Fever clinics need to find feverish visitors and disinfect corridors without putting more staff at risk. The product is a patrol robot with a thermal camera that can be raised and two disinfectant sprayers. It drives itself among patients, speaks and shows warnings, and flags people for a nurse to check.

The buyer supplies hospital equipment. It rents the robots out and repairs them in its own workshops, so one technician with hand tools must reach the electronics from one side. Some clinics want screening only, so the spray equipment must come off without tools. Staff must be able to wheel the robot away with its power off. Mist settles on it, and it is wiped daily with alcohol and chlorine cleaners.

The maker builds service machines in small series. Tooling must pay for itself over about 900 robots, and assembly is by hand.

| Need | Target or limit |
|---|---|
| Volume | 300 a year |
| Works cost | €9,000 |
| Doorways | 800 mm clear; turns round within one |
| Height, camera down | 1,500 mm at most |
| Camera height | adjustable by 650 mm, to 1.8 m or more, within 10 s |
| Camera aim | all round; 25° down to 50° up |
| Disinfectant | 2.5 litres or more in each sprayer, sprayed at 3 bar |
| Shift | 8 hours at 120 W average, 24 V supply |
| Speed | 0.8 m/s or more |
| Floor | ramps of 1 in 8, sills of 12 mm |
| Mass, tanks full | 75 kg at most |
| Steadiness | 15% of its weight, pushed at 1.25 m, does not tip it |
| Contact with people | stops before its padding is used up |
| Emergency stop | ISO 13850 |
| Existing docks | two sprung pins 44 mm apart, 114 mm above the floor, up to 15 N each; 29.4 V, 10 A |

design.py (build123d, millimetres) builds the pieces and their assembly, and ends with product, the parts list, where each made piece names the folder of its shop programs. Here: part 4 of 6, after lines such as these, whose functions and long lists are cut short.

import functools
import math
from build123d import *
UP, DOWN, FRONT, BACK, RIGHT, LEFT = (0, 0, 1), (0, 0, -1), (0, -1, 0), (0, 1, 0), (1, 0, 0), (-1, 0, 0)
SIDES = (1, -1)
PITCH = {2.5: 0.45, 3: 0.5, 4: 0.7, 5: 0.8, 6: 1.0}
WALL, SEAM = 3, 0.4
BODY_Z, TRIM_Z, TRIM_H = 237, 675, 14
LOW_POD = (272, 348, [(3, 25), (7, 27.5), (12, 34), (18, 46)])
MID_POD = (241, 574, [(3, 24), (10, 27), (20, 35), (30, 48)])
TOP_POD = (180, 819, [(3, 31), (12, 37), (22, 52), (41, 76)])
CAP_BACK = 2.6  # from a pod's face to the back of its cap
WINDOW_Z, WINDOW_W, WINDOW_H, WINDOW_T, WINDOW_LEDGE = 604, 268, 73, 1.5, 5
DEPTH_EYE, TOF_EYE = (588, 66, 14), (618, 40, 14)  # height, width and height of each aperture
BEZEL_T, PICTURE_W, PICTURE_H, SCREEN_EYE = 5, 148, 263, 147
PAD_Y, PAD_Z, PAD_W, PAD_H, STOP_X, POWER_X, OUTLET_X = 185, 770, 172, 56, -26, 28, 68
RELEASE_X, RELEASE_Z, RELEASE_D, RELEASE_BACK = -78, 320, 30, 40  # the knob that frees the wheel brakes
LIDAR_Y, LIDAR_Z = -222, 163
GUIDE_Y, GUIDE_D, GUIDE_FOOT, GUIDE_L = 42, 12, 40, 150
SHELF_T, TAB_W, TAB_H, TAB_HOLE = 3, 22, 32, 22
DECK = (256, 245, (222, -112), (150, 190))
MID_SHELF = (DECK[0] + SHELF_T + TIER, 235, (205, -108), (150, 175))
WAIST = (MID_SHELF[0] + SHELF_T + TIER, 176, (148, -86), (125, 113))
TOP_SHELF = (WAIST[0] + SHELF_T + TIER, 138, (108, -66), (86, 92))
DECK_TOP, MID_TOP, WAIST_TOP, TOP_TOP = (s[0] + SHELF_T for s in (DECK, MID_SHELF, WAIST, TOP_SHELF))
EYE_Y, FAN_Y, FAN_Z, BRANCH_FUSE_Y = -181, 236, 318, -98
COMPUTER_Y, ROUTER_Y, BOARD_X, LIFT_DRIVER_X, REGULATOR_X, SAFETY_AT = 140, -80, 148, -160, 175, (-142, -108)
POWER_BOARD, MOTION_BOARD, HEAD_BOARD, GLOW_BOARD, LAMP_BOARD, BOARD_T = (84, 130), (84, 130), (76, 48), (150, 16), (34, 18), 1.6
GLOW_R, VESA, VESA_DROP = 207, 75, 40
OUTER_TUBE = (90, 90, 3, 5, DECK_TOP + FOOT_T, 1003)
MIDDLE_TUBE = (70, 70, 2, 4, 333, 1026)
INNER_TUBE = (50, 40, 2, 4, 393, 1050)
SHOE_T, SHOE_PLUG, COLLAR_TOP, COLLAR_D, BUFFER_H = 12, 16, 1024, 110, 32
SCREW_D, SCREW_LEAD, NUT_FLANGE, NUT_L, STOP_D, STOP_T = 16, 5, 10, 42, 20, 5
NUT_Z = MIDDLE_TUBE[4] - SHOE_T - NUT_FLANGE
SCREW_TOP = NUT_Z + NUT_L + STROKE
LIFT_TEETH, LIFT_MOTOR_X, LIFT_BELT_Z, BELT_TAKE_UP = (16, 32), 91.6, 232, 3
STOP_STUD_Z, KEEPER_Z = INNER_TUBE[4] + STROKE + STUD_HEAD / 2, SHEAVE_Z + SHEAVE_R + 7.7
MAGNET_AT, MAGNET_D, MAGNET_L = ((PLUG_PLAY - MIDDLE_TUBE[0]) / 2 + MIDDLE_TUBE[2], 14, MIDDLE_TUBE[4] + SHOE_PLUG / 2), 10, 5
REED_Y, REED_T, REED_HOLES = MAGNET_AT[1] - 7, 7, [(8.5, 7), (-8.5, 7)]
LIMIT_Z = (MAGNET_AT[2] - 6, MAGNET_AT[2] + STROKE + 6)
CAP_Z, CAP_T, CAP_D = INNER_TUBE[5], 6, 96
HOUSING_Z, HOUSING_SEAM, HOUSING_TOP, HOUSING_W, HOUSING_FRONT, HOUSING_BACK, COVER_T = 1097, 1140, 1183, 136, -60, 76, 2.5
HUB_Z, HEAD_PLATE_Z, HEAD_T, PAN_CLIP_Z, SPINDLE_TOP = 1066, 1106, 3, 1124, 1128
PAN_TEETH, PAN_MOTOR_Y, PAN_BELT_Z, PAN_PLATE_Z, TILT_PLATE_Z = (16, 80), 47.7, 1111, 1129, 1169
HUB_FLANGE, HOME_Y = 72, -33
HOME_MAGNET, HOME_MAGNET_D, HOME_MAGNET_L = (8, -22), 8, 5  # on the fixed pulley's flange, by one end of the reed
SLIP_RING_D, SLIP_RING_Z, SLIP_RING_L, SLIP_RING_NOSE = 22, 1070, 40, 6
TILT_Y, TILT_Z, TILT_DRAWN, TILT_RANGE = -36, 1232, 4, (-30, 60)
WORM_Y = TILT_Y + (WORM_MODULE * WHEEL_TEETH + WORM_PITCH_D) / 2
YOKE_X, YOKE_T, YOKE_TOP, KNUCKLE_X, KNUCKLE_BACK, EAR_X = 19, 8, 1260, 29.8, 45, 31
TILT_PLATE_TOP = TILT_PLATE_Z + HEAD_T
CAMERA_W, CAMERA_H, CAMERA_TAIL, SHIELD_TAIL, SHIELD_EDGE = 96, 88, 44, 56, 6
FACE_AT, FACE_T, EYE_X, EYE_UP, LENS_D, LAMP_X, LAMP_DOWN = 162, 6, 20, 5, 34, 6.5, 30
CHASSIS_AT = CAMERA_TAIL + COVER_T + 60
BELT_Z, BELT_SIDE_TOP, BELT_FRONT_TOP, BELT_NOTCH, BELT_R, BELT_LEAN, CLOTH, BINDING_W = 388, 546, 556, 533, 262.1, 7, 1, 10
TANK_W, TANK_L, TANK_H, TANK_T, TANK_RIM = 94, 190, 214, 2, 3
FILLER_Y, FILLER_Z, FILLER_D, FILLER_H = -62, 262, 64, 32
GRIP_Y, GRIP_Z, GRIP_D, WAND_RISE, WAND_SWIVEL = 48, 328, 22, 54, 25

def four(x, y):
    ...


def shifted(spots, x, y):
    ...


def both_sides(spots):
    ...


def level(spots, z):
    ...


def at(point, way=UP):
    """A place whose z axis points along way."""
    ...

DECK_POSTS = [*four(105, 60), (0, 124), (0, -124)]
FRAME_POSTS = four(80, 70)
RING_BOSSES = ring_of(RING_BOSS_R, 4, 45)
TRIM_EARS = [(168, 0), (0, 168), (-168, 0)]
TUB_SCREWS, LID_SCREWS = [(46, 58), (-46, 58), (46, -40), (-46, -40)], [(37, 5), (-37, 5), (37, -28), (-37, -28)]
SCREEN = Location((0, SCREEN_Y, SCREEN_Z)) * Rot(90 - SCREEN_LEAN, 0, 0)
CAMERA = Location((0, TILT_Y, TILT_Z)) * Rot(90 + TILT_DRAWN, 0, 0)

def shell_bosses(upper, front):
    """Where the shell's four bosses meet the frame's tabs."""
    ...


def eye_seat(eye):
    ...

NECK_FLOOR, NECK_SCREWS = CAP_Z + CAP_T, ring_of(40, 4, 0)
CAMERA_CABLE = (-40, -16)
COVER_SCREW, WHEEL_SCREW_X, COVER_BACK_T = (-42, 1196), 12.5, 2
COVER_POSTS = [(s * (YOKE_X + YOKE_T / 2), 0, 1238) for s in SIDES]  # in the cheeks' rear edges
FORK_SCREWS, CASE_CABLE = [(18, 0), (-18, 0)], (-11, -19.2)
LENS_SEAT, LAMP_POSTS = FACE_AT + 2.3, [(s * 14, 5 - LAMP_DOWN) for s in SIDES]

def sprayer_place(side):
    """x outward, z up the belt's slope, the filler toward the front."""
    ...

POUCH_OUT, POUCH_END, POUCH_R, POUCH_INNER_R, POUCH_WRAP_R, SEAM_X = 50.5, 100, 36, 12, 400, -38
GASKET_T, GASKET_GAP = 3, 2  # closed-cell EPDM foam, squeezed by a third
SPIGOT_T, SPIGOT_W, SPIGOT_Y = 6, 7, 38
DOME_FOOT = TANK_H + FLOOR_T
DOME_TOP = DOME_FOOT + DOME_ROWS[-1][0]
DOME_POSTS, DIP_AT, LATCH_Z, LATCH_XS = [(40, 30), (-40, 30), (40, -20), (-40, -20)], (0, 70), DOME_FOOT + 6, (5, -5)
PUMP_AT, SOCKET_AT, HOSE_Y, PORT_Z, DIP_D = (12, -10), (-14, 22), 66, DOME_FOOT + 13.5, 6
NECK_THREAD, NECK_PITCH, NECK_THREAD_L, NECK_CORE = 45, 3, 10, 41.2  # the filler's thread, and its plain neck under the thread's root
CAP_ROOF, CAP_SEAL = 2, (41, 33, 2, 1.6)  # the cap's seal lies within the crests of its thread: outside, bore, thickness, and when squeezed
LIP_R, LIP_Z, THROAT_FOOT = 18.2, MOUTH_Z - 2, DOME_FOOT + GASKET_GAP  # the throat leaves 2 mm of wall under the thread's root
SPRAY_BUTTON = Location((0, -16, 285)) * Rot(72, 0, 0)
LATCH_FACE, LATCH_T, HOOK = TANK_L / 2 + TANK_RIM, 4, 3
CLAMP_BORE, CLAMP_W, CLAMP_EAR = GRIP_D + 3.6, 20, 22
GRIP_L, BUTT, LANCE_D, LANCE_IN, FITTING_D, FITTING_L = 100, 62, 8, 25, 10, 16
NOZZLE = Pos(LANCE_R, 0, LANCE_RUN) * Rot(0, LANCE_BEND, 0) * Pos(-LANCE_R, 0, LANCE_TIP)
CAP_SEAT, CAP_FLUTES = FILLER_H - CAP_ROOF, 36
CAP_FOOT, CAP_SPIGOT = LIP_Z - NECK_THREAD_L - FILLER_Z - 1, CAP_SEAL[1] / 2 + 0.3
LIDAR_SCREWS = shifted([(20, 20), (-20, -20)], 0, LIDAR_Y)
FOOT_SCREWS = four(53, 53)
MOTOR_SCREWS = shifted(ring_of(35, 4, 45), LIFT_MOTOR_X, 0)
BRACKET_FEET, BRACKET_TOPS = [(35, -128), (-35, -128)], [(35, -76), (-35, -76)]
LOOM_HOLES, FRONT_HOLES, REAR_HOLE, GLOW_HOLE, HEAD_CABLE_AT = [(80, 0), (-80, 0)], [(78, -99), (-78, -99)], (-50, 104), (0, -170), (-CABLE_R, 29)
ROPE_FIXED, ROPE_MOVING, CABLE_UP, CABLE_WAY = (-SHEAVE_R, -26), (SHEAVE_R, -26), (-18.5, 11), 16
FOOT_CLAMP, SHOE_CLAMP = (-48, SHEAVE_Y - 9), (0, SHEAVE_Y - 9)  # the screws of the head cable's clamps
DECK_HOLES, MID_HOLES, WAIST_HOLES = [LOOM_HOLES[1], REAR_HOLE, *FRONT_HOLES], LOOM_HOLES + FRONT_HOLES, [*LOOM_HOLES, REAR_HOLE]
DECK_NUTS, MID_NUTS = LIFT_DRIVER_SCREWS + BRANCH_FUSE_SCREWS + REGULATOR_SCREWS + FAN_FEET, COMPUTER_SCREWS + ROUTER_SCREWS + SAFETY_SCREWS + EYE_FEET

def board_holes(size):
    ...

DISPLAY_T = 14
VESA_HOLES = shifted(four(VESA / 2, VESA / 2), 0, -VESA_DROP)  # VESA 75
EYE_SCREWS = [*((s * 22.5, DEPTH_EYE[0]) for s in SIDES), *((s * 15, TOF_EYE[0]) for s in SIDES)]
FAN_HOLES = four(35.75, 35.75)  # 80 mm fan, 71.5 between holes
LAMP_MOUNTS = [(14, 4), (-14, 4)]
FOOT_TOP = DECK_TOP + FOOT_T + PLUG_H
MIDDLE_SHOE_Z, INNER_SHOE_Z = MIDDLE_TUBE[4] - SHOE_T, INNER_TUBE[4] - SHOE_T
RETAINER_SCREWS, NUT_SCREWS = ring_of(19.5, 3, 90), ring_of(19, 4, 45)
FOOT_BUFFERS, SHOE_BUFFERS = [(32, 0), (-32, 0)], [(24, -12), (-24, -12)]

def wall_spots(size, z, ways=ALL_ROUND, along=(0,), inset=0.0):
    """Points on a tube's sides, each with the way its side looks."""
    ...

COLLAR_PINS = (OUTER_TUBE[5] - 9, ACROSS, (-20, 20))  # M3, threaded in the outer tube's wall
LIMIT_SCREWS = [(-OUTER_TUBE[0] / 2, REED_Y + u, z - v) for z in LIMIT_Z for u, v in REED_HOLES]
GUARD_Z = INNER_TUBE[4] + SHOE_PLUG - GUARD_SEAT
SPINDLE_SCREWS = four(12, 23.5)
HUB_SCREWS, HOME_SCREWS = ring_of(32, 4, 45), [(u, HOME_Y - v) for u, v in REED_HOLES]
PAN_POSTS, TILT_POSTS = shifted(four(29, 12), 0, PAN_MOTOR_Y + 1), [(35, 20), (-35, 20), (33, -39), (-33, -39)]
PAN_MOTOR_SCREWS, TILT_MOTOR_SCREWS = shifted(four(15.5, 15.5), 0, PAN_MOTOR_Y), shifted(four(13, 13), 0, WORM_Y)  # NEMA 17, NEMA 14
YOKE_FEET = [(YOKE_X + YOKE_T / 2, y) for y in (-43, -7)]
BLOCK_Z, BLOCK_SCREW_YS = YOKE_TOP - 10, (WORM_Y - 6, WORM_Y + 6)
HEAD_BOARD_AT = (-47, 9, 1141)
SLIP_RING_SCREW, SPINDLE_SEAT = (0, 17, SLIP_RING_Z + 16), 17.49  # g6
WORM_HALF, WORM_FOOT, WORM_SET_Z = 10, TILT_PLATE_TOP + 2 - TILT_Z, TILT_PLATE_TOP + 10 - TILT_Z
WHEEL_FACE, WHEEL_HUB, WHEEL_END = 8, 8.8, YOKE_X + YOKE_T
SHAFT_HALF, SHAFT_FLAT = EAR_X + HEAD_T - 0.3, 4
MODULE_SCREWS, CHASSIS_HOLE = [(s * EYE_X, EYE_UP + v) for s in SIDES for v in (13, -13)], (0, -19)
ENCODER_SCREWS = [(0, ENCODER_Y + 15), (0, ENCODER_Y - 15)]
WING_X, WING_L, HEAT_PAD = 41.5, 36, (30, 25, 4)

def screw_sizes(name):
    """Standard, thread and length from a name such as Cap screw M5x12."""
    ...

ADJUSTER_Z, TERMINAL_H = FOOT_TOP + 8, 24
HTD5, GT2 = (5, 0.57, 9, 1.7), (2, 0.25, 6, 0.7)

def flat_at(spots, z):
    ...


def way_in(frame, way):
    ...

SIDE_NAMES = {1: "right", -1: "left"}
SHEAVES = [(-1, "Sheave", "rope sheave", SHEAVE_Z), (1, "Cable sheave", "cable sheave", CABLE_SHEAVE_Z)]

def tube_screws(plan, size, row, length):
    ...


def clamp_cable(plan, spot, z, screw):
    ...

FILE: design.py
def build_lift(plan):
    plan.aside()
    foot = plan.put("Lift foot")
    rings = [plan.bearing(6001, Pos(0, 0, FOOT_TOP - z), "lift screw", "frame", UP, foot) for z in (16, 8)]
    plan.put("Bearing retainer", Pos(0, 0, FOOT_TOP))
    plan.screws("Button screw M4x8", level(RETAINER_SCREWS, FOOT_TOP + SHELF_T))
    plan.put("Buffer", *flat_at(FOOT_BUFFERS, FOOT_TOP))
    plan.aside("middle stage")
    plan.step([plan.add("Ball screw", Location(), "lift screw"), plan.add("Ball nut", Pos(0, 0, NUT_Z))])
    plan.put("Middle shoe", travel=440)
    plan.along("Lift magnet", [at(MAGNET_AT, LEFT) * Pos(0, 0, -MAGNET_L)], 10)
    plan.screws("Cap screw M5x20", level(NUT_SCREWS, NUT_Z), DOWN)
    plan.put("Buffer", *flat_at(SHOE_BUFFERS, MIDDLE_TUBE[4] + SHOE_PLUG))
    plan.put("Stop collar", Pos(0, 0, SCREW_TOP), travel=10, body="lift screw")
    plan.put("Button screw M6x16", Pos(0, 0, SCREW_TOP + STOP_T), travel=18, body="lift screw")
    plan.fit("screw and shoe", UP, 110)
    plan.joins += [[ring, "Ball screw-1", "press"] for ring in rings]
    plan.put("Locknut M12", Pos(0, 0, FOOT_TOP - 22), way=DOWN, body="lift screw")
    plan.aside("inner stage")
    shoe = plan.put("Inner shoe")
    plan.put("Screw guard", Pos(0, 0, GUARD_Z), travel=30, join=(shoe, "press"))
    clamp_cable(plan, SHOE_CLAMP, INNER_SHOE_Z, 10)
    plan.put("Rope terminal", Pos(*ROPE_MOVING, INNER_TUBE[4]))
    plan.put("Inner tube", travel=370)
    tube_screws(plan, INNER_TUBE, 0, 12)
    plan.fit("inner stage", UP, 400, "middle stage")
    plan.aside()
    plan.put("Middle tube")
    wall = MIDDLE_TUBE[1] / 2 - MIDDLE_TUBE[2]
    plan.put("Sheave stud", *[at((0, s * wall, STOP_STUD_Z), (0, -s, 0)) for s in SIDES], travel=270)
    tube_screws(plan, MIDDLE_TUBE, 2, 10)
    plan.fit("middle tube", UP, 750)  # the free ends of rope and head cable are then drawn up through it, beside the inner tube
    tube_screws(plan, MIDDLE_TUBE, 0, 12)
    for row, (s, piece, name, z) in enumerate(SHEAVES, 3):
        plan.aside()
        plan.put("Sheave stud", at((0, s * wall, z), (0, -s, 0)))
        plan.put(piece, at((0, s * (wall - 0.25), z), (0, -s, 0)), way=(0, s, 0), body=name)
        plan.fit(name, UP, 120)
        tube_screws(plan, MIDDLE_TUBE, row, 10)
    # Rope and cable are laid over their sheaves, and let down on the far side through both shoes and the foot; only then do the keepers shut them in
    plan.put("Rope adjuster", Pos(*ROPE_FIXED, ADJUSTER_Z), body="frame", path=[(0, 0, 200), (-6.5, 0, 0), (0, 0, 620)])
    plan.put("Sheave stud", *[at((0, s * wall, KEEPER_Z), (0, -s, 0)) for s in SIDES])
    tube_screws(plan, MIDDLE_TUBE, 5, 10)
    plan.put("Middle collar")
    tube_screws(plan, MIDDLE_TUBE, 1, 12)
    plan.body = "frame"
    plan.put("Outer tube", travel=800)
    tube_screws(plan, OUTER_TUBE, 0, 10)
    plan.fit("lift")
    plan.screws("Button screw M5x12", level(FOOT_SCREWS, DECK[0]), DOWN)
    for z in (DECK[0], DECK[0] - 3.2):  # the first takes up the rope, the second locks it; both are reached with the battery out
        plan.along("Nut M4", [at((*ROPE_FIXED, z), DOWN)], 12)
    clamp_cable(plan, FOOT_CLAMP, DECK[0], 16)  # with 5 mm of slack in the cable, so that the rope alone carries the head
    motor = Pos(LIFT_MOTOR_X, 0, DECK_TOP) * Rot(180, 0, 0)
    plan.step([plan.add("Lift motor", motor), plan.add("Lift motor rotor", motor, "lift rotor")])
    plan.screws("Cap screw M5x20", level(MOTOR_SCREWS, DECK_TOP + 7))
    plan.along("Washer M5", [at(p, DOWN) for p in level(MOTOR_SCREWS, DECK[0])], 12)
    plan.along("Lock nut M5", [at(p, DOWN) for p in level(MOTOR_SCREWS, DECK[0] - 1)], 12)
    for piece, x, body, shaft in (("Screw pulley", 0, "lift screw", 10), ("Lift motor pulley", LIFT_MOTOR_X, "lift rotor", 11)):
        plan.put(piece, Pos(x, 0, LIFT_BELT_Z), way=DOWN, body=body)
        plan.put("Set screw M4x5", at((x, shaft / 2 + 5, LIFT_BELT_Z + 15.5), BACK), way=BACK, travel=20, body=body)
    plan.put("Lift belt", Pos(0, 0, LIFT_BELT_Z), in_place="wound")


def put_shelf(plan, piece, size, nuts=(), bushes=(), **more):
    z, _, _, (x, y) = size
    name = plan.put(piece, Pos(0, 0, z), **more)
    plan.clinch(4, [(s * x, y - SHELF_T, z + TAB_HOLE) for s in SIDES], FRONT)
    if nuts:
        plan.clinch(4, level(nuts, z), DOWN)
        plan.put("Cable bush 30", *flat_at(bushes, z + SHELF_T), travel=10, join=(name, "snap"))
    return name


def build_frame(plan):
    plan.aside()
    deck = put_shelf(plan, "Deck", DECK, DECK_NUTS, DECK_HOLES)
    plan.put("Cable bush 12", Pos(*GLOW_HOLE, DECK_TOP), travel=10, join=(deck, "snap"))
    build_lift(plan)
    plan.put("Frame post", *flat_at(FRAME_POSTS, DECK_TOP))
    plan.screws("Button screw M6x16", level(FRAME_POSTS, DECK[0]), DOWN)
    plan.put("Glow board", *[Rot(0, 0, 60 * k + 90) * Pos(0, -GLOW_R, DECK[0]) * Rot(0, 180, 0) for k in range(6)], way=DOWN, join=(deck, "glue"))  # thermal tape
    plan.put("Light ring", way=DOWN)
    plan.screws("Tapping screw 3.9x13", level(RING_BOSSES, DECK_TOP))
    plan.fit("deck and lift")
    plan.screws("Button screw M6x16", level(DECK_POSTS, DECK_TOP))
    plan.put("Lift driver", Pos(LIFT_DRIVER_X, 0, DECK_TOP))
    plan.put("Branch fuses", Pos(0, BRANCH_FUSE_Y, DECK_TOP))
    plan.put("Regulator", Pos(REGULATOR_X, 0, DECK_TOP))
    bracket = plan.put("Fan bracket")
    plan.clinch(4, [(x, FAN_Y, FAN_Z + z) for x, z in FAN_HOLES], BACK)
    plan.screws("Button screw M4x8", level(DECK_NUTS, DECK_TOP + 2))
    plan.put("Fan", Pos(0, FAN_Y - 2, FAN_Z) * Rot(90, 0, 0), way=FRONT, travel=30)
    plan.screws("Cap screw M4x30", [(x, FAN_Y - 27, FAN_Z + z) for x, z in FAN_HOLES], FRONT)
    plan.put("Brake release", at((RELEASE_X, FAN_Y, RELEASE_Z), BACK), way=BACK)
    plan.put("Nut M22", at((RELEASE_X, FAN_Y - 2, RELEASE_Z), FRONT), way=FRONT, travel=45)
    plan.put("Vent filter", Pos(0, FAN_Y, FAN_Z) * Rot(-90, 0, 0), way=BACK, travel=30, join=(bracket, "glue"))  # hook-and-loop pads
    plan.aside()
    put_shelf(plan, "Middle shelf", MID_SHELF, MID_NUTS, MID_HOLES)
    plan.fit("middle shelf", UP, 640)
    fit_electronics(plan)
    for z in (MID_SHELF[0], WAIST[0]):
        if z == WAIST[0]:
            plan.aside()
            put_shelf(plan, "Waist shelf", WAIST, TRIM_EARS, WAIST_HOLES)
            plan.fit("waist shelf", UP, 420)
        plan.put("Stud M6x30", *flat_at(FRAME_POSTS, z + 16.5))
        plan.put("Frame post", *flat_at(FRAME_POSTS, z + SHELF_T))
    plan.put("Waist trim", travel=420)
    plan.screws("Button screw M4x10", level(TRIM_EARS, TRIM_Z + TRIM_H))
    ahead = way_in(SCREEN, UP)
    plan.aside()
    plan.put("Screen bracket")
    plan.clinch(4, level(BRACKET_FEET, WAIST_TOP + 2))
    plan.clinch(4, level(BRACKET_TOPS, TOP_SHELF[0] - 2), DOWN)
    display = plan.put("Touch display", SCREEN, way=ahead)
    plan.screws("Button screw M4x8", level(VESA_HOLES, -BEZEL_T - DISPLAY_T - 2), DOWN, SCREEN)
    bezel = plan.put("Screen bezel", SCREEN, way=ahead, join=(display, "glue"))
    plan.put("Screen camera", SCREEN * Pos(0, SCREEN_EYE, -BEZEL_T), way=way_in(SCREEN, DOWN), travel=20, join=(bezel, "glue"))
    put_shelf(plan, "Top shelf", TOP_SHELF, way=BACK)
    plan.screws("Button screw M4x8", level(BRACKET_TOPS, TOP_TOP), via=[(0, 200, 0)])
    plan.fit("screen", UP, 400)
    plan.screws("Button screw M6x16", level(FRAME_POSTS, TOP_TOP), via=[(0, 0, 45)])
    plan.screws("Button screw M4x8", level(BRACKET_FEET, WAIST[0]), DOWN, via=[(0, 0, -30), (0, -200, 0)])
    plan.put("Outer collar")
    plan.along("Button screw M3x8", [at(*spot) for spot in wall_spots(OUTER_TUBE, *COLLAR_PINS)], 10)
    plan.put("Reed switch", *[Location(Plane((-OUTER_TUBE[0] / 2, REED_Y, z), x_dir=BACK, z_dir=LEFT)) for z in LIMIT_Z], way=LEFT, travel=30)
    plan.along("Washer M3", [at((x - REED_T, y, z), LEFT) for x, y, z in LIMIT_SCREWS], 10)  # they keep the screws' tips within the wall
    plan.screws("Cap screw M3x10", [(x - REED_T - 0.5, y, z) for x, y, z in LIMIT_SCREWS], LEFT)


def fit_electronics(plan):
    plan.put("Computer", Pos(0, COMPUTER_Y, MID_TOP) * Rot(0, 0, 90))
    plan.put("Router", Pos(0, ROUTER_Y, MID_TOP))
    plan.put("Safety relay", Pos(*SAFETY_AT, MID_TOP))
    plan.aside()
    plan.put("Camera bracket")
    plan.put("Depth camera", Pos(0, EYE_Y, DEPTH_EYE[0]) * Rot(90, 0, 0), way=FRONT)
    plan.put("Colour camera", Pos(0, EYE_Y, TOF_EYE[0]) * Rot(90, 0, 0), way=FRONT)
    plan.screws("Button screw M3x6", [(x, EYE_Y + 2, z) for x, z in EYE_SCREWS], BACK)
    plan.fit("chest cameras", FRONT)
    plan.screws("Button screw M4x8", level(MID_NUTS, MID_TOP + 2))
    for piece, size, x in (("Power board", POWER_BOARD, -BOARD_X), ("Motion board", MOTION_BOARD, BOARD_X)):
        plan.put("Standoff M3x6", *flat_at(shifted(board_holes(size), x, 0), MID_TOP), travel=20)
        plan.put(piece, Pos(x, 0, MID_TOP + 6), travel=40)
        plan.screws("Button screw M3x6", level(shifted(board_holes(size), x, 0), MID_TOP + 6 + BOARD_T))


def build_camera(plan):
    ahead, behind, plate = way_in(CAMERA, UP), way_in(CAMERA, DOWN), CHASSIS_AT + HEAD_T
    plan.aside("camera")
    chassis = plan.put("Camera chassis", CAMERA * Pos(0, 0, CHASSIS_AT))
    plan.clinch(4, level(FORK_SCREWS, plate), UP, CAMERA)
    plan.along("Cable bush 12", [CAMERA * at((*CHASSIS_HOLE, CHASSIS_AT), DOWN)], 10, join=(chassis, "snap"))
    plan.put("Video encoder", CAMERA * Pos(0, 0, CHASSIS_AT), way=behind, travel=20)
    plan.screws("Button screw M3x8", level(ENCODER_SCREWS, plate), UP, CAMERA)
    plan.put("Thermal core", CAMERA * Pos(-EYE_X, EYE_UP, plate), way=ahead)
    plan.put("Visible camera", CAMERA * Pos(EYE_X, EYE_UP, plate), way=ahead)
    plan.screws("Button screw M3x8", level(MODULE_SCREWS, CHASSIS_AT), DOWN, CAMERA)
    plan.along("Standoff M4x60", [CAMERA * at((x, y, CHASSIS_AT), DOWN) for x, y in FORK_SCREWS])
    plan.along("Heat pad", [CAMERA * Location(Plane((s * WING_X, 0, CHASSIS_AT + WING_L - HEAT_PAD[1] / 2 - 1), x_dir=BACK, z_dir=(s, 0, 0))) for s in SIDES], join=(chassis, "glue"))
    case = plan.put("Camera case", CAMERA, way=behind, travel=140)  # slid along the camera's lead, which is by now in the encoder's terminals
    plan.along("Cable bush 7", [CAMERA * at((*CASE_CABLE, CAMERA_TAIL), DOWN)], 10, join=(case, "snap"))
    plan.put("Camera fork", CAMERA, way=behind)
    plan.screws("Button screw M4x12", level(FORK_SCREWS, CAMERA_TAIL - HEAD_T), DOWN, CAMERA)
    plan.aside()
    face = plan.put("Camera face", CAMERA, join=(case, "glue"))  # silicone, which keeps the mist out
    for piece, s in (("Germanium window", -1), ("Glass window", 1)):
        plan.put(piece, CAMERA * Pos(s * EYE_X, EYE_UP, LENS_SEAT), way=ahead, join=(face, "glue"))
    for piece, s in (("White lamp lens", -1), ("Amber lamp lens", 1)):
        plan.put(piece, CAMERA * Pos(s * LAMP_X, -LAMP_DOWN, FACE_AT - 1.5), way=ahead, join=(face, "glue"))
    lamps = CAMERA * Pos(0, 1 - LAMP_DOWN, FACE_AT - 6 - BOARD_T)
    plan.put("Lamp board", lamps, way=behind)
    plan.screws("Tapping screw 2.2x6.5", level(LAMP_MOUNTS, 0), DOWN, lamps)
    plan.fit("camera face", ahead)
    plan.put("Sun shield", CAMERA, way=way_in(CAMERA, BACK), join=(case, "glue"))
    plan.fit("camera", ahead)


def build_head(plan):
    deck, top, axle = CAP_Z + CAP_T, HEAD_PLATE_Z + HEAD_T, Location(Plane((0, TILT_Y, TILT_Z), x_dir=BACK, z_dir=RIGHT))
    plan.body = "inner stage"
    plan.put("Mast cap")
    tube_screws(plan, INNER_TUBE, 1, 10)
    plan.aside()
    plan.put("Pan spindle")
    plan.step([plan.add("Slip ring", Pos(0, 0, SLIP_RING_Z)), plan.add("Slip ring rotor", Pos(0, 0, SLIP_RING_Z), "head")])
    plan.along("Set screw M4x5", [at((0, SLIP_RING_D / 2 + 5, SLIP_RING_SCREW[2]), BACK)], 10)
    plan.fit("spindle")
    plan.screws("Button screw M4x10", level(SPINDLE_SCREWS, deck + 5))
    plan.put("Neck", travel=120)
    plan.screws("Button screw M4x8", level(NECK_SCREWS, deck + COVER_T))
    plan.aside("head")
    hub = plan.put("Pan hub")
    plan.bearing(6807, Pos(0, 0, HUB_Z), "inner stage", "head", DOWN, hub)
    plan.put("Pan spacer", Pos(0, 0, HUB_Z + 7), body="inner stage")
    plan.bearing(6807, Pos(0, 0, HEAD_PLATE_Z - 7), "inner stage", "head", UP, hub)
    plan.aside()
    plan.put("Head plate", Pos(0, 0, HEAD_PLATE_Z))
    plan.clinch(4, level(PAN_POSTS + TILT_POSTS, HEAD_PLATE_Z), DOWN)
    plan.clinch(4, level(TUB_SCREWS, top))
    plan.fit("head plate")
    plan.screws("Button screw M4x8", level(HUB_SCREWS, top))
    x, y, z = HEAD_BOARD_AT
    board = Location(Plane((x - 6, y, z), x_dir=FRONT, z_dir=LEFT))
    plan.along("Standoff M3x6", [board * Pos(u, v, -6) for u, v in board_holes(HEAD_BOARD)])
    plan.put("Head board", board, way=LEFT)
    plan.screws("Button screw M3x6", level(board_holes(HEAD_BOARD), BOARD_T), UP, board)
    plan.put("Pan housing", way=DOWN)
    plan.screws("Button screw M4x8", level(TUB_SCREWS, HEAD_PLATE_Z - COVER_T), DOWN)
    plan.fit("pan bearing")
    pulley = plan.put("Pan pulley", Pos(0, 0, PAN_BELT_Z) * Rot(0, 0, 180), body="inner stage")
    plan.put("Set screw M3x4", at((0, -19, PAN_BELT_Z + 10.5), FRONT), way=FRONT, travel=10, body="inner stage")
    plan.put("Circlip 30", Pos(0, 0, PAN_CLIP_Z), travel=10, body="inner stage", join=("Pan spindle-1", "snap"))
    plan.put("Pan magnet", Pos(*HOME_MAGNET, PAN_BELT_Z + GT2[2] + 2), travel=10, body="inner stage", join=(pulley, "glue"))
    plan.put("Reed switch", Pos(0, HOME_Y, top) * Rot(0, 0, 180))
    plan.screws("Cap screw M3x10", level(HOME_SCREWS, top + REED_T))
    plan.put("Standoff M4x20", *flat_at(PAN_POSTS, top))
    plan.aside()
    plan.put("Pan motor plate", Pos(0, 0, PAN_PLATE_Z))
    motor = Pos(0, PAN_MOTOR_Y, PAN_PLATE_Z + HEAD_T) * Rot(180, 0, 0)
    plan.step([plan.add("Pan motor", motor), plan.add("Pan motor rotor", motor, "pan rotor")])
    plan.screws("Button screw M3x6", level(PAN_MOTOR_SCREWS, PAN_PLATE_Z), DOWN)
    plan.put("Pan motor pulley", Pos(0, PAN_MOTOR_Y, PAN_BELT_Z), way=DOWN, body="pan rotor")
    plan.put("Set screw M3x4", at((0, PAN_MOTOR_Y + 6.5, PAN_BELT_Z + 10.5), BACK), way=BACK, travel=10, body="pan rotor")
    plan.fit("pan motor")
    plan.screws("Button screw M4x8", level(PAN_POSTS, PAN_PLATE_Z + HEAD_T))
    plan.put("Pan belt", Pos(0, 0, PAN_BELT_Z) * Rot(0, 0, 90), in_place="wound")
    plan.put("Standoff M4x60", *flat_at(TILT_POSTS, top))
    plan.aside()
    plan.put("Tilt plate", Pos(0, 0, TILT_PLATE_Z))
    motor = Pos(0, WORM_Y, TILT_PLATE_Z)
    plan.step([plan.add("Tilt motor", motor), plan.add("Tilt motor rotor", motor, "worm")], DOWN)
    plan.screws("Button screw M3x6", level(TILT_MOTOR_SCREWS, TILT_PLATE_TOP))
    worm = plan.put("Worm", Pos(0, WORM_Y, TILT_Z), body="worm")
    plan.put("Set screw M3x4", at((0, WORM_Y + 6.5, TILT_Z + WORM_SET_Z), BACK), way=BACK, travel=10, body="worm")
    plan.aside()
    plan.joins.append([plan.bearing(625, Pos(0, WORM_Y, BLOCK_Z), "worm", "head", DOWN, plan.put("Worm block")), worm, "press"])
    plan.fit("worm bearing")
    plan.put("Worm wheel", axle, way=FRONT, body="camera")
    for s, side in SIDE_NAMES.items():
        plan.aside()
        cheek = plan.put(f"{side.title()} cheek")
        plan.bearing(6802, at((s * YOKE_X, TILT_Y, TILT_Z), (s, 0, 0)), "camera", "head", (-s, 0, 0), cheek)
        plan.fit(f"{side} cheek", (s, 0, 0))
        plan.screws("Countersunk screw M3x16", [(s * (YOKE_X + YOKE_T), v, BLOCK_Z + 5) for v in BLOCK_SCREW_YS], (s, 0, 0))
    plan.screws("Button screw M4x10", level(both_sides(YOKE_FEET), TILT_PLATE_Z), DOWN)
    plan.fit("tilt drive")
    plan.screws("Button screw M4x8", level(TILT_POSTS, TILT_PLATE_TOP))
    plan.aside()
    plan.put("Pan lid")
    plan.put("Camera socket", Pos(*CAMERA_CABLE, HOUSING_TOP), travel=20)
    plan.along("Nut M8", [at((*CAMERA_CABLE, HOUSING_TOP - COVER_T), DOWN)], 50)
    plan.fit("pan lid", UP, 160)
    plan.screws("Cap screw M3x16", level(LID_SCREWS, HOUSING_TOP))
    plan.put("Tilt cover", travel=100)
    plan.along("Button screw M3x8", [at((s * KNUCKLE_X, *COVER_SCREW), (s, 0, 0)) for s in SIDES])
    plan.body = "camera"
    plan.along("Tilt spacer", [at((s * WHEEL_END, TILT_Y, TILT_Z), (s, 0, 0)) for s in SIDES])
    build_camera(plan)
    shaft = axle * Rot(0, 0, TILT_DRAWN)
    plan.put("Tilt shaft", shaft, way=RIGHT)
    plan.along("Set screw M4x5", [shaft * at((SHAFT_FLAT + 5, 0, WHEEL_SCREW_X), RIGHT)], 20)  # through the open back of the cover
    plan.along("Wide washer M4", [at((s * (EAR_X + HEAD_T), TILT_Y, TILT_Z), (s, 0, 0)) for s in SIDES])
    plan.along("Button screw M4x8", [at((s * (EAR_X + HEAD_T + 1), TILT_Y, TILT_Z), (s, 0, 0)) for s in SIDES])
    plan.body = "head"
    plan.along("Standoff M4x45", [at(p, BACK) for p in COVER_POSTS], 60)
    plan.put("Cover back", way=BACK)
    plan.screws("Button screw M4x8", [(x, KNUCKLE_BACK + COVER_BACK_T, z) for x, _, z in COVER_POSTS], BACK)
    plan.body = "frame"


POD_FITTINGS = {False: [(LOW_POD, "Sonar cap", "Side sonar"), (MID_POD, "Air grille", "Air sensor")], True: [(TOP_POD, "Speaker grille", "Speaker")]}
PAD_FITTINGS = [("Emergency stop button", "Nut M22", STOP_X), ("Power button", "Nut M19", POWER_X), *(("Supply socket", "Nut M8", s * OUTLET_X) for s in SIDES)]


def build_shells(plan):
    for upper, name in ((False, "Lower"), (True, "Upper")):
        plan.aside()
        shell = plan.put(f"{name} front shell")
        plan.put("Insert M4", *[at(p, BACK) for p in shell_bosses(upper, True)], way=BACK, travel=20, join=(shell, "press"))  # knurled, and melted in
        if not upper:
            window = plan.put("Chest window", way=FRONT, travel=30, join=(shell, "glue"))
            for piece, eye in (("Lower pane", DEPTH_EYE), ("Upper pane", TOF_EYE)):
                plan.put(piece, eye_seat(eye) * Pos(0, 0, -WINDOW_T), way=BACK, travel=30, join=(window, "glue"))  # all round, against the mist
        for (x, z, _), cap, unit in POD_FITTINGS[upper]:
            for s in SIDES:
                held = plan.put(cap, at((s * x, 0, z), (s, 0, 0)), way=(s, 0, 0), travel=20, join=(shell, "glue"))
                plan.put(unit, at((s * (x - CAP_BACK), 0, z), (s, 0, 0)), way=(-s, 0, 0), travel=20, join=(held, "glue"))
        plan.fit(f"{name.lower()} front", FRONT, 300)
        plan.screws("Button screw M4x10", [(x, y + SHELF_T, z) for x, y, z in shell_bosses(upper, True)], BACK, via=[(0, 500, 0)])
    for upper, name in ((False, "Lower"), (True, "Upper")):
        plan.aside()
        shell = plan.put(f"{name} rear shell")
        for piece, nut, x in PAD_FITTINGS if upper else ():
            plan.put(piece, at((x, PAD_Y, PAD_Z), BACK), way=BACK)
            plan.put(nut, at((x, PAD_Y - WALL, PAD_Z), FRONT), way=FRONT)
        if not upper:
            plan.put("Vent louvre", way=BACK, travel=30, join=(shell, "glue"))
        plan.fit(f"{name.lower()} rear", BACK, 300)
        plan.screws("Button screw M4x10", [(x, y + WALL, z) for x, y, z in shell_bosses(upper, False)], BACK)


def sprayer_frame(side):
    return sprayer_place(side) * Rot(0, 0, 90 - 90 * side)


def wand_frame(side):
    """The upper ring of the clamp; y runs along the wand."""
    return sprayer_frame(side) * Pos(0, GRIP_Y, GRIP_Z + WAND_RISE) * Rot(0, 0, side * WAND_SWIVEL)


def lance_frame(side):
    """z along the lance from its root, x the way it bends."""
    return wand_frame(side) * Location(Plane((0, GRIP_L - BUTT - LANCE_IN, 0), x_dir=(side, 0, 0), z_dir=BACK))


def close_clamp(plan, place, side):
    """The wing screw is on the side toward the body."""
    plan.screws("Cap screw M3x16", [(side * CLAMP_EAR, 0, 6)], UP, place)
    plan.along("Wing screw", [place * Pos(-side * CLAMP_EAR, 0, 6)], 18)
    for k in SIDES:
        plan.put("Nut M3", place * at((k * CLAMP_EAR, 0, -6), DOWN), path=[way_in(place, (0, 0, -5)), way_in(place, (60 * k, 0, 0))])


def build_sprayer(plan, s, pouch_floor):
    frame, wand = sprayer_frame(s), wand_frame(s)
    up, down, floor, ring = way_in(frame, UP), way_in(frame, DOWN), frame * Pos(0, 0, DOME_FOOT), frame * Pos(0, GRIP_Y, GRIP_Z)
    plan.aside()
    plate = plan.put("Sprayer floor", frame * Pos(0, 0, TANK_H))
    plan.put("Pump", floor * Pos(*PUMP_AT, 0), way=up, join=(plate, "glue"))  # foam tape
    dip = plan.put("Dip tube", frame * Pos(*DIP_AT, 13), way=down, join=(plate, "glue"))
    plan.put("Strainer", frame * Pos(*DIP_AT, 13), way=down, join=(dip, "glue"))
    plan.put("Throat seal", floor * Pos(0, FILLER_Y, 0), way=up, join=(plate, "glue"))
    plan.aside()
    head = plan.put("Sprayer dome", frame)
    plan.along("Supply socket", [frame * Pos(*SOCKET_AT, DOME_TOP)])
    plan.along("Nut M8", [frame * at((*SOCKET_AT, DOME_TOP - COVER_T), DOWN)])
    plan.fit(f"{SIDE_NAMES[s]} dome", up)
    plan.along("Sealing washer M3", [frame * at(p, DOWN) for p in level(DOME_POSTS, TANK_H)], 10)
    plan.screws("Tapping screw 2.9x9.5", level(DOME_POSTS, TANK_H - 0.5), DOWN, frame)
    plan.aside()
    half = plan.put("Right handle", frame, join=(head, "glue"))  # solvent cement
    plan.joins.append([plan.put("Left handle", frame, way=way_in(frame, LEFT), join=(head, "glue")), half, "glue"])
    plan.along("Spray button", [frame * SPRAY_BUTTON], join=(half, "glue"))
    plan.fit(f"{SIDE_NAMES[s]} handle", up)
    plan.put("Tank gasket", frame * Pos(0, 0, TANK_H - GASKET_T), way=down, travel=230, join=(plate, "glue"))
    plan.put("Tank spigot", *[frame * Rot(0, 0, turn) * Pos(0, 0, TANK_H - SPIGOT_T) for turn in (0, 180)], way=down, travel=230, join=(plate, "glue"))
    plan.put("Tank", frame, way=down, travel=230)
    for turn in (0, 180):
        end = frame * Rot(0, 0, turn)
        plan.put("Tank latch", end, way=way_in(end, BACK), travel=20)
        plan.screws("Tapping screw 2.9x9.5", [(x, LATCH_FACE + LATCH_T - 1.5, LATCH_Z) for x in LATCH_XS], BACK, end)
    plan.aside()
    cap = plan.put("Filler cap", frame * Pos(0, FILLER_Y, FILLER_Z))
    plan.put("Cap seal", frame * Pos(0, FILLER_Y, FILLER_Z + CAP_SEAT - CAP_SEAL[2]), way=down, travel=40, join=(cap, "press"))
    plan.fit(f"{SIDE_NAMES[s]} cap", up)
    liner = plan.put("Clamp liner", ring * Rot(90, 0, 0), in_place="opened", join=(half, "clamp"))
    plan.put("Clamp cap", ring * Rot(0, 180, 0), path=[way_in(frame, (0, 0, -14)), way_in(frame, (60 * s, 0, 0))], join=(liner, "clamp"))
    plan.aside()
    plan.put("Clamp saddle", ring)
    plan.put("Nut M4", ring * Pos(0, 0, WAND_RISE / 2 - 9.2), way=down)
    plan.fit(f"{SIDE_NAMES[s]} saddle", up)
    close_clamp(plan, ring, s)
    plan.put("Clamp saddle", wand * Rot(0, 180, 0), way=up)
    plan.screws("Cap screw M4x16", [(0, 0, 6 - WAND_RISE / 2)], UP, wand)
    plan.aside()
    grip = plan.put("Wand grip", wand * at((0, -BUTT, 0), BACK))
    plan.put("Hose fitting", wand * at((0, -BUTT, 0), BACK), way=way_in(wand, FRONT), travel=20, join=(grip, "press"))
    lance = plan.put("Lance", lance_frame(s), way=way_in(wand, BACK), join=(grip, "glue"))
    plan.along("Nozzle", [lance_frame(s) * NOZZLE], join=(lance, "glue"))
    liner = plan.put("Clamp liner", wand * Rot(90, 0, 0), in_place="opened", join=(grip, "clamp"))
    plan.fit(f"{SIDE_NAMES[s]} wand", up)
    plan.put("Clamp cap", wand, way=up, join=(liner, "clamp"))
    close_clamp(plan, wand, s)
    plan.fit(f"{SIDE_NAMES[s]} sprayer", up, 220)
    plan.joins.append([f"Tank-{1 if s > 0 else 2}", pouch_floor, "rests"])


TIE, TIE_SPAN = Location(Plane((240, -18, 607.5), x_dir=(0.95, 0, 0.31), z_dir=(-0.31, 0, 0.95))), 8  # on the coil of the right hose


def build_spray_kit(plan):
    plan.aside()
    belt = plan.put("Belt")
    plan.put("Upper binding", way=FRONT, join=(belt, "sew"))
    plan.put("Lower binding", join=(belt, "sew"))
    plan.put("Belt closure", way=BACK, join=(belt, "sew"))  # sewn to one end, hook-and-loop on the other
    floors = {}
    for s in SIDES:
        place = sprayer_place(s)
        plan.aside()
        pouch = plan.put("Pouch", place, join=(belt, "sew"))
        floors[s] = plan.put("Pouch floor", place, way=way_in(place, DOWN), join=(pouch, "sew"))
        plan.put("Pouch binding", place, way=way_in(place, UP), join=(pouch, "sew"))
        for k in SIDES:
            plan.put("Seam tape", place * Pos(SEAM_X, k * POUCH_END + CLOTH * (k > 0), 0) * Rot(90, 0, 0), way=way_in(place, (0, k, 0)), join=(pouch, "sew"))
        plan.fit(f"{SIDE_NAMES[s]} pouch", way_in(place, RIGHT))
    plan.fit("belt", in_place="wound")
    plan.joins += [[belt, f"Lower {half} shell-1", "rests"] for half in ("front", "rear")]  # drawn tight by its closure, it wedges on the body's cone
    for s in SIDES:
        build_sprayer(plan, s, floors[s])
    plan.put("Cable tie", TIE, in_place="tied")


# ---------------------------------------------------------------- The product

def thread_list(d, depth, spots, way=UP, pitch=None, male=False):
    return [{"male": male, "d": d, "pitch": pitch or PITCH[d], "from": list(p), "to": [c - depth * w for c, w in zip(p, way)]} for p in spots]


def standoff_threads(m, length):
    return thread_list(m, 6, [(0, 0, 0)], male=True) + thread_list(m, min(8, length - 0.8), [(0, 0, length)])


MADE = {  # material, finish
    "Lower front shell": ("PC-ABS V0", "white paint"),
    "Lower rear shell": ("PC-ABS V0", "white paint"),
    "Upper front shell": ("PC-ABS V0", "white paint"),
    "Upper rear shell": ("PC-ABS V0", "white paint"),
    "Base front shell": ("PC-ABS V0", "white paint"),
    "Base rear shell": ("PC-ABS V0", "white paint"),
    "Waist trim": ("ABS V0", "#a9aaa8 paint"),
    "Chest window": ("acrylic", "#0c0c10 plastic"),
    "Screen bezel": ("acrylic", "#0c0c0e plastic"),
    "Light ring": ("PC", "#dbe7ff plastic"),
    "Sensor band": ("ABS", "#bfc1c2 paint"),
    "Sensor window": ("acrylic", "#7f8284 plastic"),
    "Bumper": ("rubber EPDM", "black rubber"),
    "Sonar cap": ("PA12", "#b9bbbd paint"),
    "Air grille": ("PA12", "#b9bbbd paint"),
    "Speaker grille": ("PA12", "#b9bbbd paint"),
    "Neck": ("PC-ABS V0", "white paint"),
    "Pan housing": ("PC-ABS V0", "white paint"),
    "Pan lid": ("PC-ABS V0", "white paint"),

    "Tilt cover": ("PC-ABS V0", "white paint"),
    "Cover back": ("ABS", "white paint"),
    "Camera case": ("aluminium A356", "#1c1c1f paint"),
    "Sun shield": ("PC-ABS V0", "white paint"),
    "Camera face": ("PC-ABS V0", "#2c2d30 plastic"),
    "Belt": ("fabric", "#9c9d9e fabric"),
    "Upper binding": ("fabric", "#b3b0a4 fabric"),
    "Lower binding": ("fabric", "#b3b0a4 fabric"),
    "Belt closure": ("fabric", "#9c9d9e fabric"),
    "Pouch": ("fabric", "#9c9d9e fabric"),
    "Pouch binding": ("fabric", "#b3b0a4 fabric"),
    "Tank": ("PP", "#8f8d96 plastic"),
    "Tank gasket": ("foam", "black rubber"),
    "Throat seal": ("foam", "black rubber"),
    "Sprayer dome": ("ABS", "#7d98ab plastic"),
    "Right handle": ("ABS", "#7d98ab plastic"),
    "Left handle": ("ABS", "#7d98ab plastic"),
    "Sprayer floor": ("ABS", "#5d7486 plastic"),
    "Tank latch": ("ABS", "#7d98ab plastic"),
    "Filler cap": ("PP", "#f5c21b plastic"),
    "Clamp saddle": ("PA12", "black plastic"),
    "Clamp cap": ("PA12", "black plastic"),
    "Clamp liner": ("silicone", "#ee6a45 rubber"),
    "Wand grip": ("PVC", "#7d98ab plastic"),
    "Lance": ("stainless steel 304", "stainless steel 304"),
    "Dip tube": ("PVC", "#d8dadc plastic"),
    "Base plate": ("mild steel S235", "black paint"),
    "Bumper hoop": ("mild steel S235", "black paint"),
    "Wheel carrier": ("aluminium 6061-T6", "aluminium"),
    "Axle cap": ("aluminium 6061-T6", "aluminium"),
    "Guide bracket": ("mild steel S235", "zinc steel"),
    "Cable sheave": ("acetal (POM)", "black plastic"),
    "Screw guard": ("aluminium 6063-T6", "aluminium"),
    "Spring seat": ("acetal (POM)", "black plastic"),
    "Wheel spring": ("spring steel", "blackened steel"),
    "Vent louvre": ("PA12", "white paint"),
    "Battery tray": ("steel DC01", "black paint"),
    "Battery strap": ("steel DC01", "zinc steel"),
    "Skirt post": ("aluminium 6061-T6", "aluminium"),
    "Deck post": ("aluminium 6061-T6", "aluminium"),
    "Frame post": ("aluminium 6061-T6", "aluminium"),
    "Scanner plate": ("aluminium 5052-H32", "aluminium"),
    "Charging block": ("PA12", "black plastic"),
    "Charging contact": ("brass C260", "nickel"),
    "Deck": ("steel DC01", "zinc steel"),
    "Middle shelf": ("aluminium 5052-H32", "aluminium"),
    "Waist shelf": ("aluminium 5052-H32", "aluminium"),
    "Top shelf": ("aluminium 5052-H32", "aluminium"),
    "Screen bracket": ("steel DC01", "zinc steel"),
    "Camera bracket": ("steel DC01", "zinc steel"),
    "Fan bracket": ("steel DC01", "zinc steel"),
    "Power board": ("FR4", "green plastic"),
    "Motion board": ("FR4", "green plastic"),
    "Head board": ("FR4", "green plastic"),
    "Glow board": ("FR4", "white plastic"),
    "Lamp board": ("FR4", "green plastic"),
    "Outer tube": ("aluminium 6063-T6", "aluminium"),
    "Middle tube": ("aluminium 6063-T6", "aluminium"),
    "Inner tube": ("aluminium 6063-T6", "aluminium"),
    "Lift foot": ("aluminium 6061-T6", "aluminium"),
    "Bearing retainer": ("steel DC01", "zinc steel"),
    "Middle shoe": ("acetal (POM)", "white plastic"),
    "Inner shoe": ("acetal (POM)", "white plastic"),
    "Outer collar": ("acetal (POM)", "#c9cbcd plastic"),
    "Middle collar": ("acetal (POM)", "white plastic"),
    "Sheave": ("acetal (POM)", "black plastic"),
    "Sheave stud": ("stainless steel 303", "stainless steel 303"),
    "Mast cap": ("aluminium 6061-T6", "aluminium"),
    "Stop collar": ("stainless steel 303", "stainless steel 303"),
    "Pan spindle": ("aluminium 6061-T6", "aluminium"),
    "Pan hub": ("aluminium 6061-T6", "aluminium"),
    "Head plate": ("aluminium 5052-H32", "aluminium"),
    "Pan motor plate": ("aluminium 5052-H32", "aluminium"),
    "Tilt plate": ("aluminium 5052-H32", "aluminium"),
    "Right cheek": ("aluminium 6061-T6", "aluminium"),
    "Left cheek": ("aluminium 6061-T6", "aluminium"),
    "Worm block": ("aluminium 6061-T6", "aluminium"),
    "Worm": ("stainless steel 303", "stainless steel 303"),
    "Worm wheel": ("phosphor bronze", "phosphor bronze"),
    "Tilt shaft": ("stainless steel 303", "stainless steel 303"),
    "Tilt spacer": ("aluminium 6061-T6", "aluminium"),
    "Camera fork": ("aluminium 5052-H32", "white paint"),
    "Camera chassis": ("aluminium 5052-H32", "aluminium"),
    "Pouch floor": ("fabric", "#9c9d9e fabric"),
    "Seam tape": ("fabric", "#b3b0a4 fabric"),
    "Tank spigot": ("ABS", "#5d7486 plastic"),
    "Upper guide bracket": ("mild steel S235", "zinc steel"),
    "Pan spacer": ("aluminium 6061-T6", "aluminium"),
    "Lower pane": ("acrylic", "clear"),
    "Upper pane": ("acrylic", "clear"),
}
MOULDED_THREADS = {"Sprayer dome": thread_list(NECK_THREAD, NECK_THREAD_L, [(0, FILLER_Y, LIP_Z)], UP, NECK_PITCH, True),
                   "Filler cap": thread_list(NECK_THREAD, CAP_SEAT - CAP_FOOT, [(0, 0, CAP_SEAT)], UP, NECK_PITCH)}
HUB_MOTOR = "BLDC hub motor 170 mm, 24 V 250 W, with 4096 count encoder and spring-applied brake 5 N m, 24 V 10 W, with release lever for a Bowden cable"
SLIP_RING = "capsule slip ring 22 x 40, 9 circuits 2 A, for 100 Mbit Ethernet"
BOUGHT = {  # what is ordered, finish, grams, threads
    "Hub motor stator": (HUB_MOTOR, "steel", 2000),
    "Hub motor wheel": (HUB_MOTOR, "black rubber", 1700),
    "Guide shaft": ("hardened and ground shaft 12 g6 x 150, both ends tapped M6", "steel", 128, thread_list(6, 12, [(0, 0, GUIDE_L)]) + thread_list(6, 12, [(0, 0, 0)], DOWN)),
    "Ball bushing": ("linear ball bushing LM12LUU, 12 x 21 x 57, sealed", "steel", 80),
    "Circlip 21": ("circlip DIN 471 21 x 1.2", "blackened steel", 1.5),
    "Circlip 30": ("circlip DIN 471 30 x 1.5", "blackened steel", 3.3),
    "Droop buffer": ("rubber washer 12 x 21 x 3", "black rubber", 0.8),
    "Caster plate": ("swivel caster 75 mm, polyurethane tread, 60 kg", "zinc steel", 130),
    "Caster fork": ("swivel caster 75 mm, polyurethane tread, 60 kg", "zinc steel", 170),
    "Caster wheel": ("swivel caster 75 mm, polyurethane tread, 60 kg", "black rubber", 140),
    "Battery": ("lithium-ion battery pack 24 V 50 Ah (7S10P, 21700 cells), with BMS protection, thermistor, and a fused charge port with blocking diode", "#23458f plastic", 7200),
    "Wheel driver": ("two-channel servo driver 24 V 2 x 15 A, CAN, with forward and reverse inhibit inputs, two brake outputs that hold at half voltage, and inrush limiter", "black paint", 450),
    "Lift driver": ("servo driver 24 V 8 A, CAN, with brake output", "black paint", 220),
    "Contactor": ("DC contactor 50 A, two poles in series, with mirror contact, coil 24 V 3 W", "black plastic", 190),
    "Safety relay": ("safety relay 24 V 2 W, two two-channel inputs with cross-fault detection, contactor monitoring", "#e8c317 plastic", 120),
    "Regulator": ("sealed DC-DC converter, 18 to 36 V in, 24 V 8 A out", "aluminium", 300),
    "Main switch": ("battery isolator switch 100 A, M22 x 1, with key", "red plastic", 90, thread_list(22, 14, [(0, 0, 0)], UP, 1, True)),
    "Contact sleeve": ("brass spacer sleeve 8 x 4.3 x 10", "brass", 3),
    "Ring lug": ("tinned copper ring terminal M4, for 2.5 mm2", "nickel", 1.5),
    "Cliff sensor": ("infrared distance sensor M12 x 1, 5 V, RS-485", "black plastic", 12, thread_list(12, 16, [(0, 0, 0)], UP, 1, True)),
    "Dock receiver": ("infrared beacon receiver 16 mm, 5 V, RS-485", "#12101c plastic", 6),
    "Vent filter": ("filter mat G3, 96 x 84 x 20", "#d8dadc fabric", 4),
    "Main fuse": ("fuse holder with 40 A MIDI fuse", "black plastic", 60),
    "Branch fuses": ("two-way holder with 10 A blade fuses", "black plastic", 40),
    "Computer": ("fanless computer with AI module, 12 V 30 W", "dark grey paint", 1300),
    "Router": ("Wi-Fi and 4G router with Ethernet switch, 12 V 4 W", "dark grey paint", 260),
    "Laser scanner": ("2D lidar scanner, 270 degrees, 10 m, 12 V 3.6 W", "#12101c plastic", 130, thread_list(3, 6, level(shifted(LIDAR_SCREWS, 0, -LIDAR_Y), 0), DOWN)),
    "Twin sonar": ("ultrasonic sensor, twin transducer, 5 V", "#8e9091 plastic", 12),
    "Range sensor": ("infrared range sensor, 5 V", "black plastic", 4),
    "Bumper tape switch": ("safety tape switch, two normally closed channels, 14 x 870 mm, 10 N, 24 V", "black rubber", 80),
    "Bumper foam": ("self-adhesive EPDM foam strip 14 x 10 x 850", "black rubber", 15),
    "Brake release": ("twist-to-lock pull knob for two Bowden cables, M22 x 1, with two NC contacts", "#e8c317 plastic", 90, thread_list(22, 14, [(0, 0, 0)], UP, 1, True)),
    "Touch display": ("12 inch touch display, 12 V 8 W, VESA 75", "#232a45 plastic", 720, thread_list(4, 7, level(VESA_HOLES, -BEZEL_T - DISPLAY_T), DOWN)),
    "Screen camera": ("USB camera module, 5 V", "#303038 plastic", 4),
    "Depth camera": ("USB stereo depth camera, 5 V 2 W", "#33353b plastic", 72, thread_list(3, 6, [(22.5, 0, 0), (-22.5, 0, 0)], DOWN)),
    "Colour camera": ("USB wide-angle camera, 5 V", "#24252a plastic", 25, thread_list(3, 6, [(15, 0, 0), (-15, 0, 0)], DOWN)),
    "Fan": ("fan 80 x 25, 12 V 2 W", "black plastic", 80),
    "Emergency stop button": ("latching emergency stop button 22 mm, two NC contacts", "red plastic", 50, thread_list(22, 14, [(0, 0, 0)], UP, 1, True)),
    "Power button": ("latching push button 19 mm, 24 V 10 A", "chrome", 20, thread_list(19, 14, [(0, 0, 0)], UP, 1, True)),
    "Nut M22": ("panel nut M22 x 1", "black plastic", 4, thread_list(22, 4, [(0, 0, 4)], UP, 1)),
    "Nut M19": ("panel nut M19 x 1", "chrome", 4, thread_list(19, 3, [(0, 0, 3)], UP, 1)),
    "Speaker": ("loudspeaker 48 mm, 4 ohm 3 W", "black plastic", 40),
    "Side sonar": ("ultrasonic sensor 16 mm, 5 V", "#8e9091 plastic", 6),
    "Air sensor": ("air quality sensor module, 5 V", "black plastic", 10),
    "Reed switch": ("reed switch in a screw-on case 32 x 15 x 7, normally open, 100 V 0.5 A", "black plastic", 6),
    "Ball screw": ("ball screw SFU1605 x 500, lead 5 mm, ends machined, with nut", "steel", 720, thread_list(12, 14, [(0, 0, FOOT_TOP - 16)], UP, 1, True) + thread_list(6, 14, [(0, 0, SCREW_TOP)])),
    "Ball nut": ("ball screw SFU1605 x 500, lead 5 mm, ends machined, with nut", "steel", 190),
    "Buffer": ("rubber buffer 12 x 32, M4 stud", "black rubber", 6, thread_list(4, 8, [(0, 0, 0)], male=True)),
    "Rope terminal": ("swage stud M4 x 10 for 2 mm steel rope", "stainless steel 304", 5, thread_list(4, 10, [(0, 0, 0)], male=True)),
    "Rope adjuster": ("swage stud M4 x 50 for 2 mm steel rope", "stainless steel 304", 9, thread_list(4, 50, [(0, 0, 0)], male=True)),
    "Cable clamp": ("screw-on nylon clamp for flat cable to 8 x 2", "white plastic", 0.6),
    "Slip ring": (SLIP_RING, "black plastic", 28),
    "Slip ring rotor": (SLIP_RING, "black plastic", 4),
    "Lift motor": ("BLDC servo motor 60 mm, 24 V 100 W, 0.32 N m, 3000 rpm, with encoder and spring brake 0.5 N m", "black paint", 1050),
    "Lift motor rotor": ("BLDC servo motor 60 mm, 24 V 100 W, 0.32 N m, 3000 rpm, with encoder and spring brake 0.5 N m", "steel", 200),
    "Pan motor": ("stepper motor NEMA 17, 0.32 N m, 1 A, with encoder", "black paint", 230, thread_list(3, 4.5, level(four(15.5, 15.5), 0))),
    "Pan motor rotor": ("stepper motor NEMA 17, 0.32 N m, 1 A, with encoder", "steel", 55),
    "Tilt motor": ("stepper motor NEMA 14, 0.14 N m, 0.8 A, with encoder", "black paint", 120, thread_list(3, 4.5, level(four(13, 13), 0))),
    "Tilt motor rotor": ("stepper motor NEMA 14, 0.14 N m, 0.8 A, with encoder", "steel", 32),
    "Screw pulley": ("timing pulley HTD 5M, 32 teeth, bore 10", "aluminium", 70, thread_list(4, 10, [(0, 15, 15.5)], BACK)),
    "Lift motor pulley": ("timing pulley HTD 5M, 16 teeth, bore 11", "aluminium", 17, thread_list(4, 5, [(0, 10.5, 15.5)], BACK)),
    "Pan pulley": ("timing pulley GT2, 80 teeth, bore 30", "aluminium", 42, thread_list(3, 4, [(0, 19, 10.5)], BACK)),
    "Pan motor pulley": ("timing pulley GT2, 16 teeth, bore 5", "aluminium", 4, thread_list(3, 4, [(0, 6.5, 10.5)], BACK)),
    "Lift belt": ("toothed belt HTD 5M, 305 x 9", "black rubber", 12),
    "Pan belt": ("toothed belt GT2, 200 x 6", "black rubber", 2),
    "Video encoder": ("bi-spectrum network camera board, 12 V 6 W in, 100 Mbit Ethernet out, with ports that feed and read a 5 V thermal core and a visible module, and a lamp terminal", "green plastic", 22,
                      thread_list(3, 6, level(ENCODER_SCREWS, 0))),
    "Thermal core": ("thermal camera core 256 x 192 with lens, 5 V 1.5 W, digital video out", "black plastic", 60, thread_list(3, 6, [(0, 13, 0), (0, -13, 0)], DOWN)),
    "Visible camera": ("camera module 1920 x 1080 with lens, 5 V 1.5 W, digital video out", "black plastic", 70, thread_list(3, 6, [(0, 13, 0), (0, -13, 0)], DOWN)),
    "Germanium window": ("germanium window 34 x 2", "#101012 plastic", 10),
    "Glass window": ("coated glass window 34 x 2", "#0a0a12 plastic", 5),
    "White lamp lens": ("LED lens 10 mm, clear", "white plastic", 1),
    "Amber lamp lens": ("LED lens 10 mm, amber", "#f0c070 plastic", 1),
    "Pump": ("diaphragm pump 12 V 4 W, 0.15 l/min", "black plastic", 70),
    "Cap seal": ("flat EPDM seal 41 x 33 x 2", "black rubber", 1),
    "Wing screw": ("wing screw M3 x 16, stainless, with polyamide head", "black plastic", 2, thread_list(3, 16, [(0, 0, 0)], male=True)),
    "Cable tie": ("nylon cable tie 2.5 mm", "white plastic", 0.3),
    "Heat pad": ("soft silicone gap pad 30 x 25 x 4, 3 W/mK, self-adhesive", "#8fa6c4 rubber", 8),
    "Camera socket": ("sealed keyed panel socket M8 x 1, 8 poles, with leads", "nickel", 6, thread_list(8, 8, [(0, 0, 0)], UP, 1, True)),
    "Supply socket": ("sealed locking DC socket 5.5 x 2.1, M8 x 1", "black plastic", 4, thread_list(8, 8, [(0, 0, 0)], UP, 1, True)),
    "Hose fitting": ("barbed push-in cartridge for 6 mm tube, EPDM seal", "black plastic", 1),
    "Spray button": ("sealed latching push switch 12 mm, 12 V 2 A", "#7d98ab plastic", 4),
    "Strainer": ("suction strainer for 6 mm tube", "white plastic", 2),
    "Nozzle": ("misting nozzle 0.35 mm with drip stop, for 8 mm tube", "#7d98ab plastic", 4),
    "Standoff M4x60": ("hexagon spacer M4 x 60, male and female", "brass", 20, standoff_threads(4, 60)),
    "Standoff M4x45": ("hexagon spacer M4 x 45, male and female", "brass", 15, standoff_threads(4, 45)),
    "Standoff M4x20": ("hexagon spacer M4 x 20, male and female", "brass", 7, standoff_threads(4, 20)),
    "Standoff M3x6": ("hexagon spacer M3 x 6, male and female", "brass", 1.5, standoff_threads(3, 6)),
    "Battery pad": ("self-adhesive EPDM foam pad 150 x 28 x 3", "black rubber", 2),
    "Cable bush 7": ("rubber grommet for a 7 mm hole", "black rubber", 0.2),
    "Cable bush 12": ("rubber grommet for a 12 mm hole", "black rubber", 0.4),
    "Cable bush 16": ("rubber grommet for a 16 mm hole", "black rubber", 0.7),
    "Cable bush 30": ("rubber grommet for a 30 mm hole", "black rubber", 1.3),
    "Wide washer M4": ("washer DIN 9021 M4", "zinc steel", 1),
    "Bearing 6807 inner ring": ("ball bearing 6807-2RS, 35 x 47 x 7", "steel", 12),
    "Bearing 6807 outer ring": ("ball bearing 6807-2RS, 35 x 47 x 7", "steel", 17),
}
STANDARD = {
    "Insert M4": "INSERT M4x8",
    "Insert M6": "INSERT M6x10",
    "Lock nut M6": "ISO7040 M6",
    "Spring washer M4": "DIN137 M4",
    "Washer M3": "ISO7089 M3",
    "Locknut M12": "ISO4035 M12x1",
    "Lock nut M5": "ISO7040 M5",
    "Washer M5": "ISO7089 M5",
    "Sealing washer M3": "NYLON M3",
    "Nut M8": "ISO4035 M8x1",
    "Pan magnet": "MAGNET 8x5",
    "Lift magnet": "MAGNET 10x5",
    "Clinch nut M4": "CLINCH M4",
    "Clinch nut M5": "CLINCH M5",
    "Clinch nut M6": "CLINCH M6",
    "Nut M4": "ISO4032 M4",
    "Nut M3": "ISO4032 M3",
    "Bearing 6001 inner ring": "BEARING 6001",
    "Bearing 6001 outer ring": "BEARING 6001",
    "Bearing 6802 inner ring": "BEARING 6802",
    "Bearing 6802 outer ring": "BEARING 6802",
    "Bearing 625 inner ring": "BEARING 625",
    "Bearing 625 outer ring": "BEARING 625",
}
BOUGHT_MATERIALS = {"Glass window": {"material": "glass"}, "Germanium window": {"material": "germanium"}, "Battery pad": {"material": "foam"}, "Vent filter": {"material": "felt"},
                    "Cap seal": {"material": "rubber EPDM"}, "Droop buffer": {"material": "rubber"}, "Bumper foam": {"material": "foam"}, "Heat pad": {"material": "silicone"}}


def piece_entry(name):
    if name in MADE:
        return {"folder": name.lower().replace(" ", "_"), "material": MADE[name][0], "finish": MADE[name][1], **({"threads": MOULDED_THREADS[name]} if name in MOULDED_THREADS else {})}
    if name in BOUGHT:
        return dict(zip(("bought", "finish", "grams", "threads"), BOUGHT[name])) | BOUGHT_MATERIALS.get(name, {})
    if name in STANDARD:
        return {"bought": STANDARD[name]}
    # Machine screws and set screws go in with medium-strength thread lock
    finish = {"Button": "zinc steel", "Tapping": "stainless steel 316"}.get(name.split()[0])
    return {"bought": f"{screw_sizes(name)[0]} {name.split()[-1]}", **({"finish": finish} if finish else {})}


def joint(name, kind, on, moves, place, axis, span=None, **more):
    return {"name": name, "type": kind, "on": on, "moves": moves, "at": list(place), "axis": list(axis), **({"range": list(span)} if span else {}), **more}
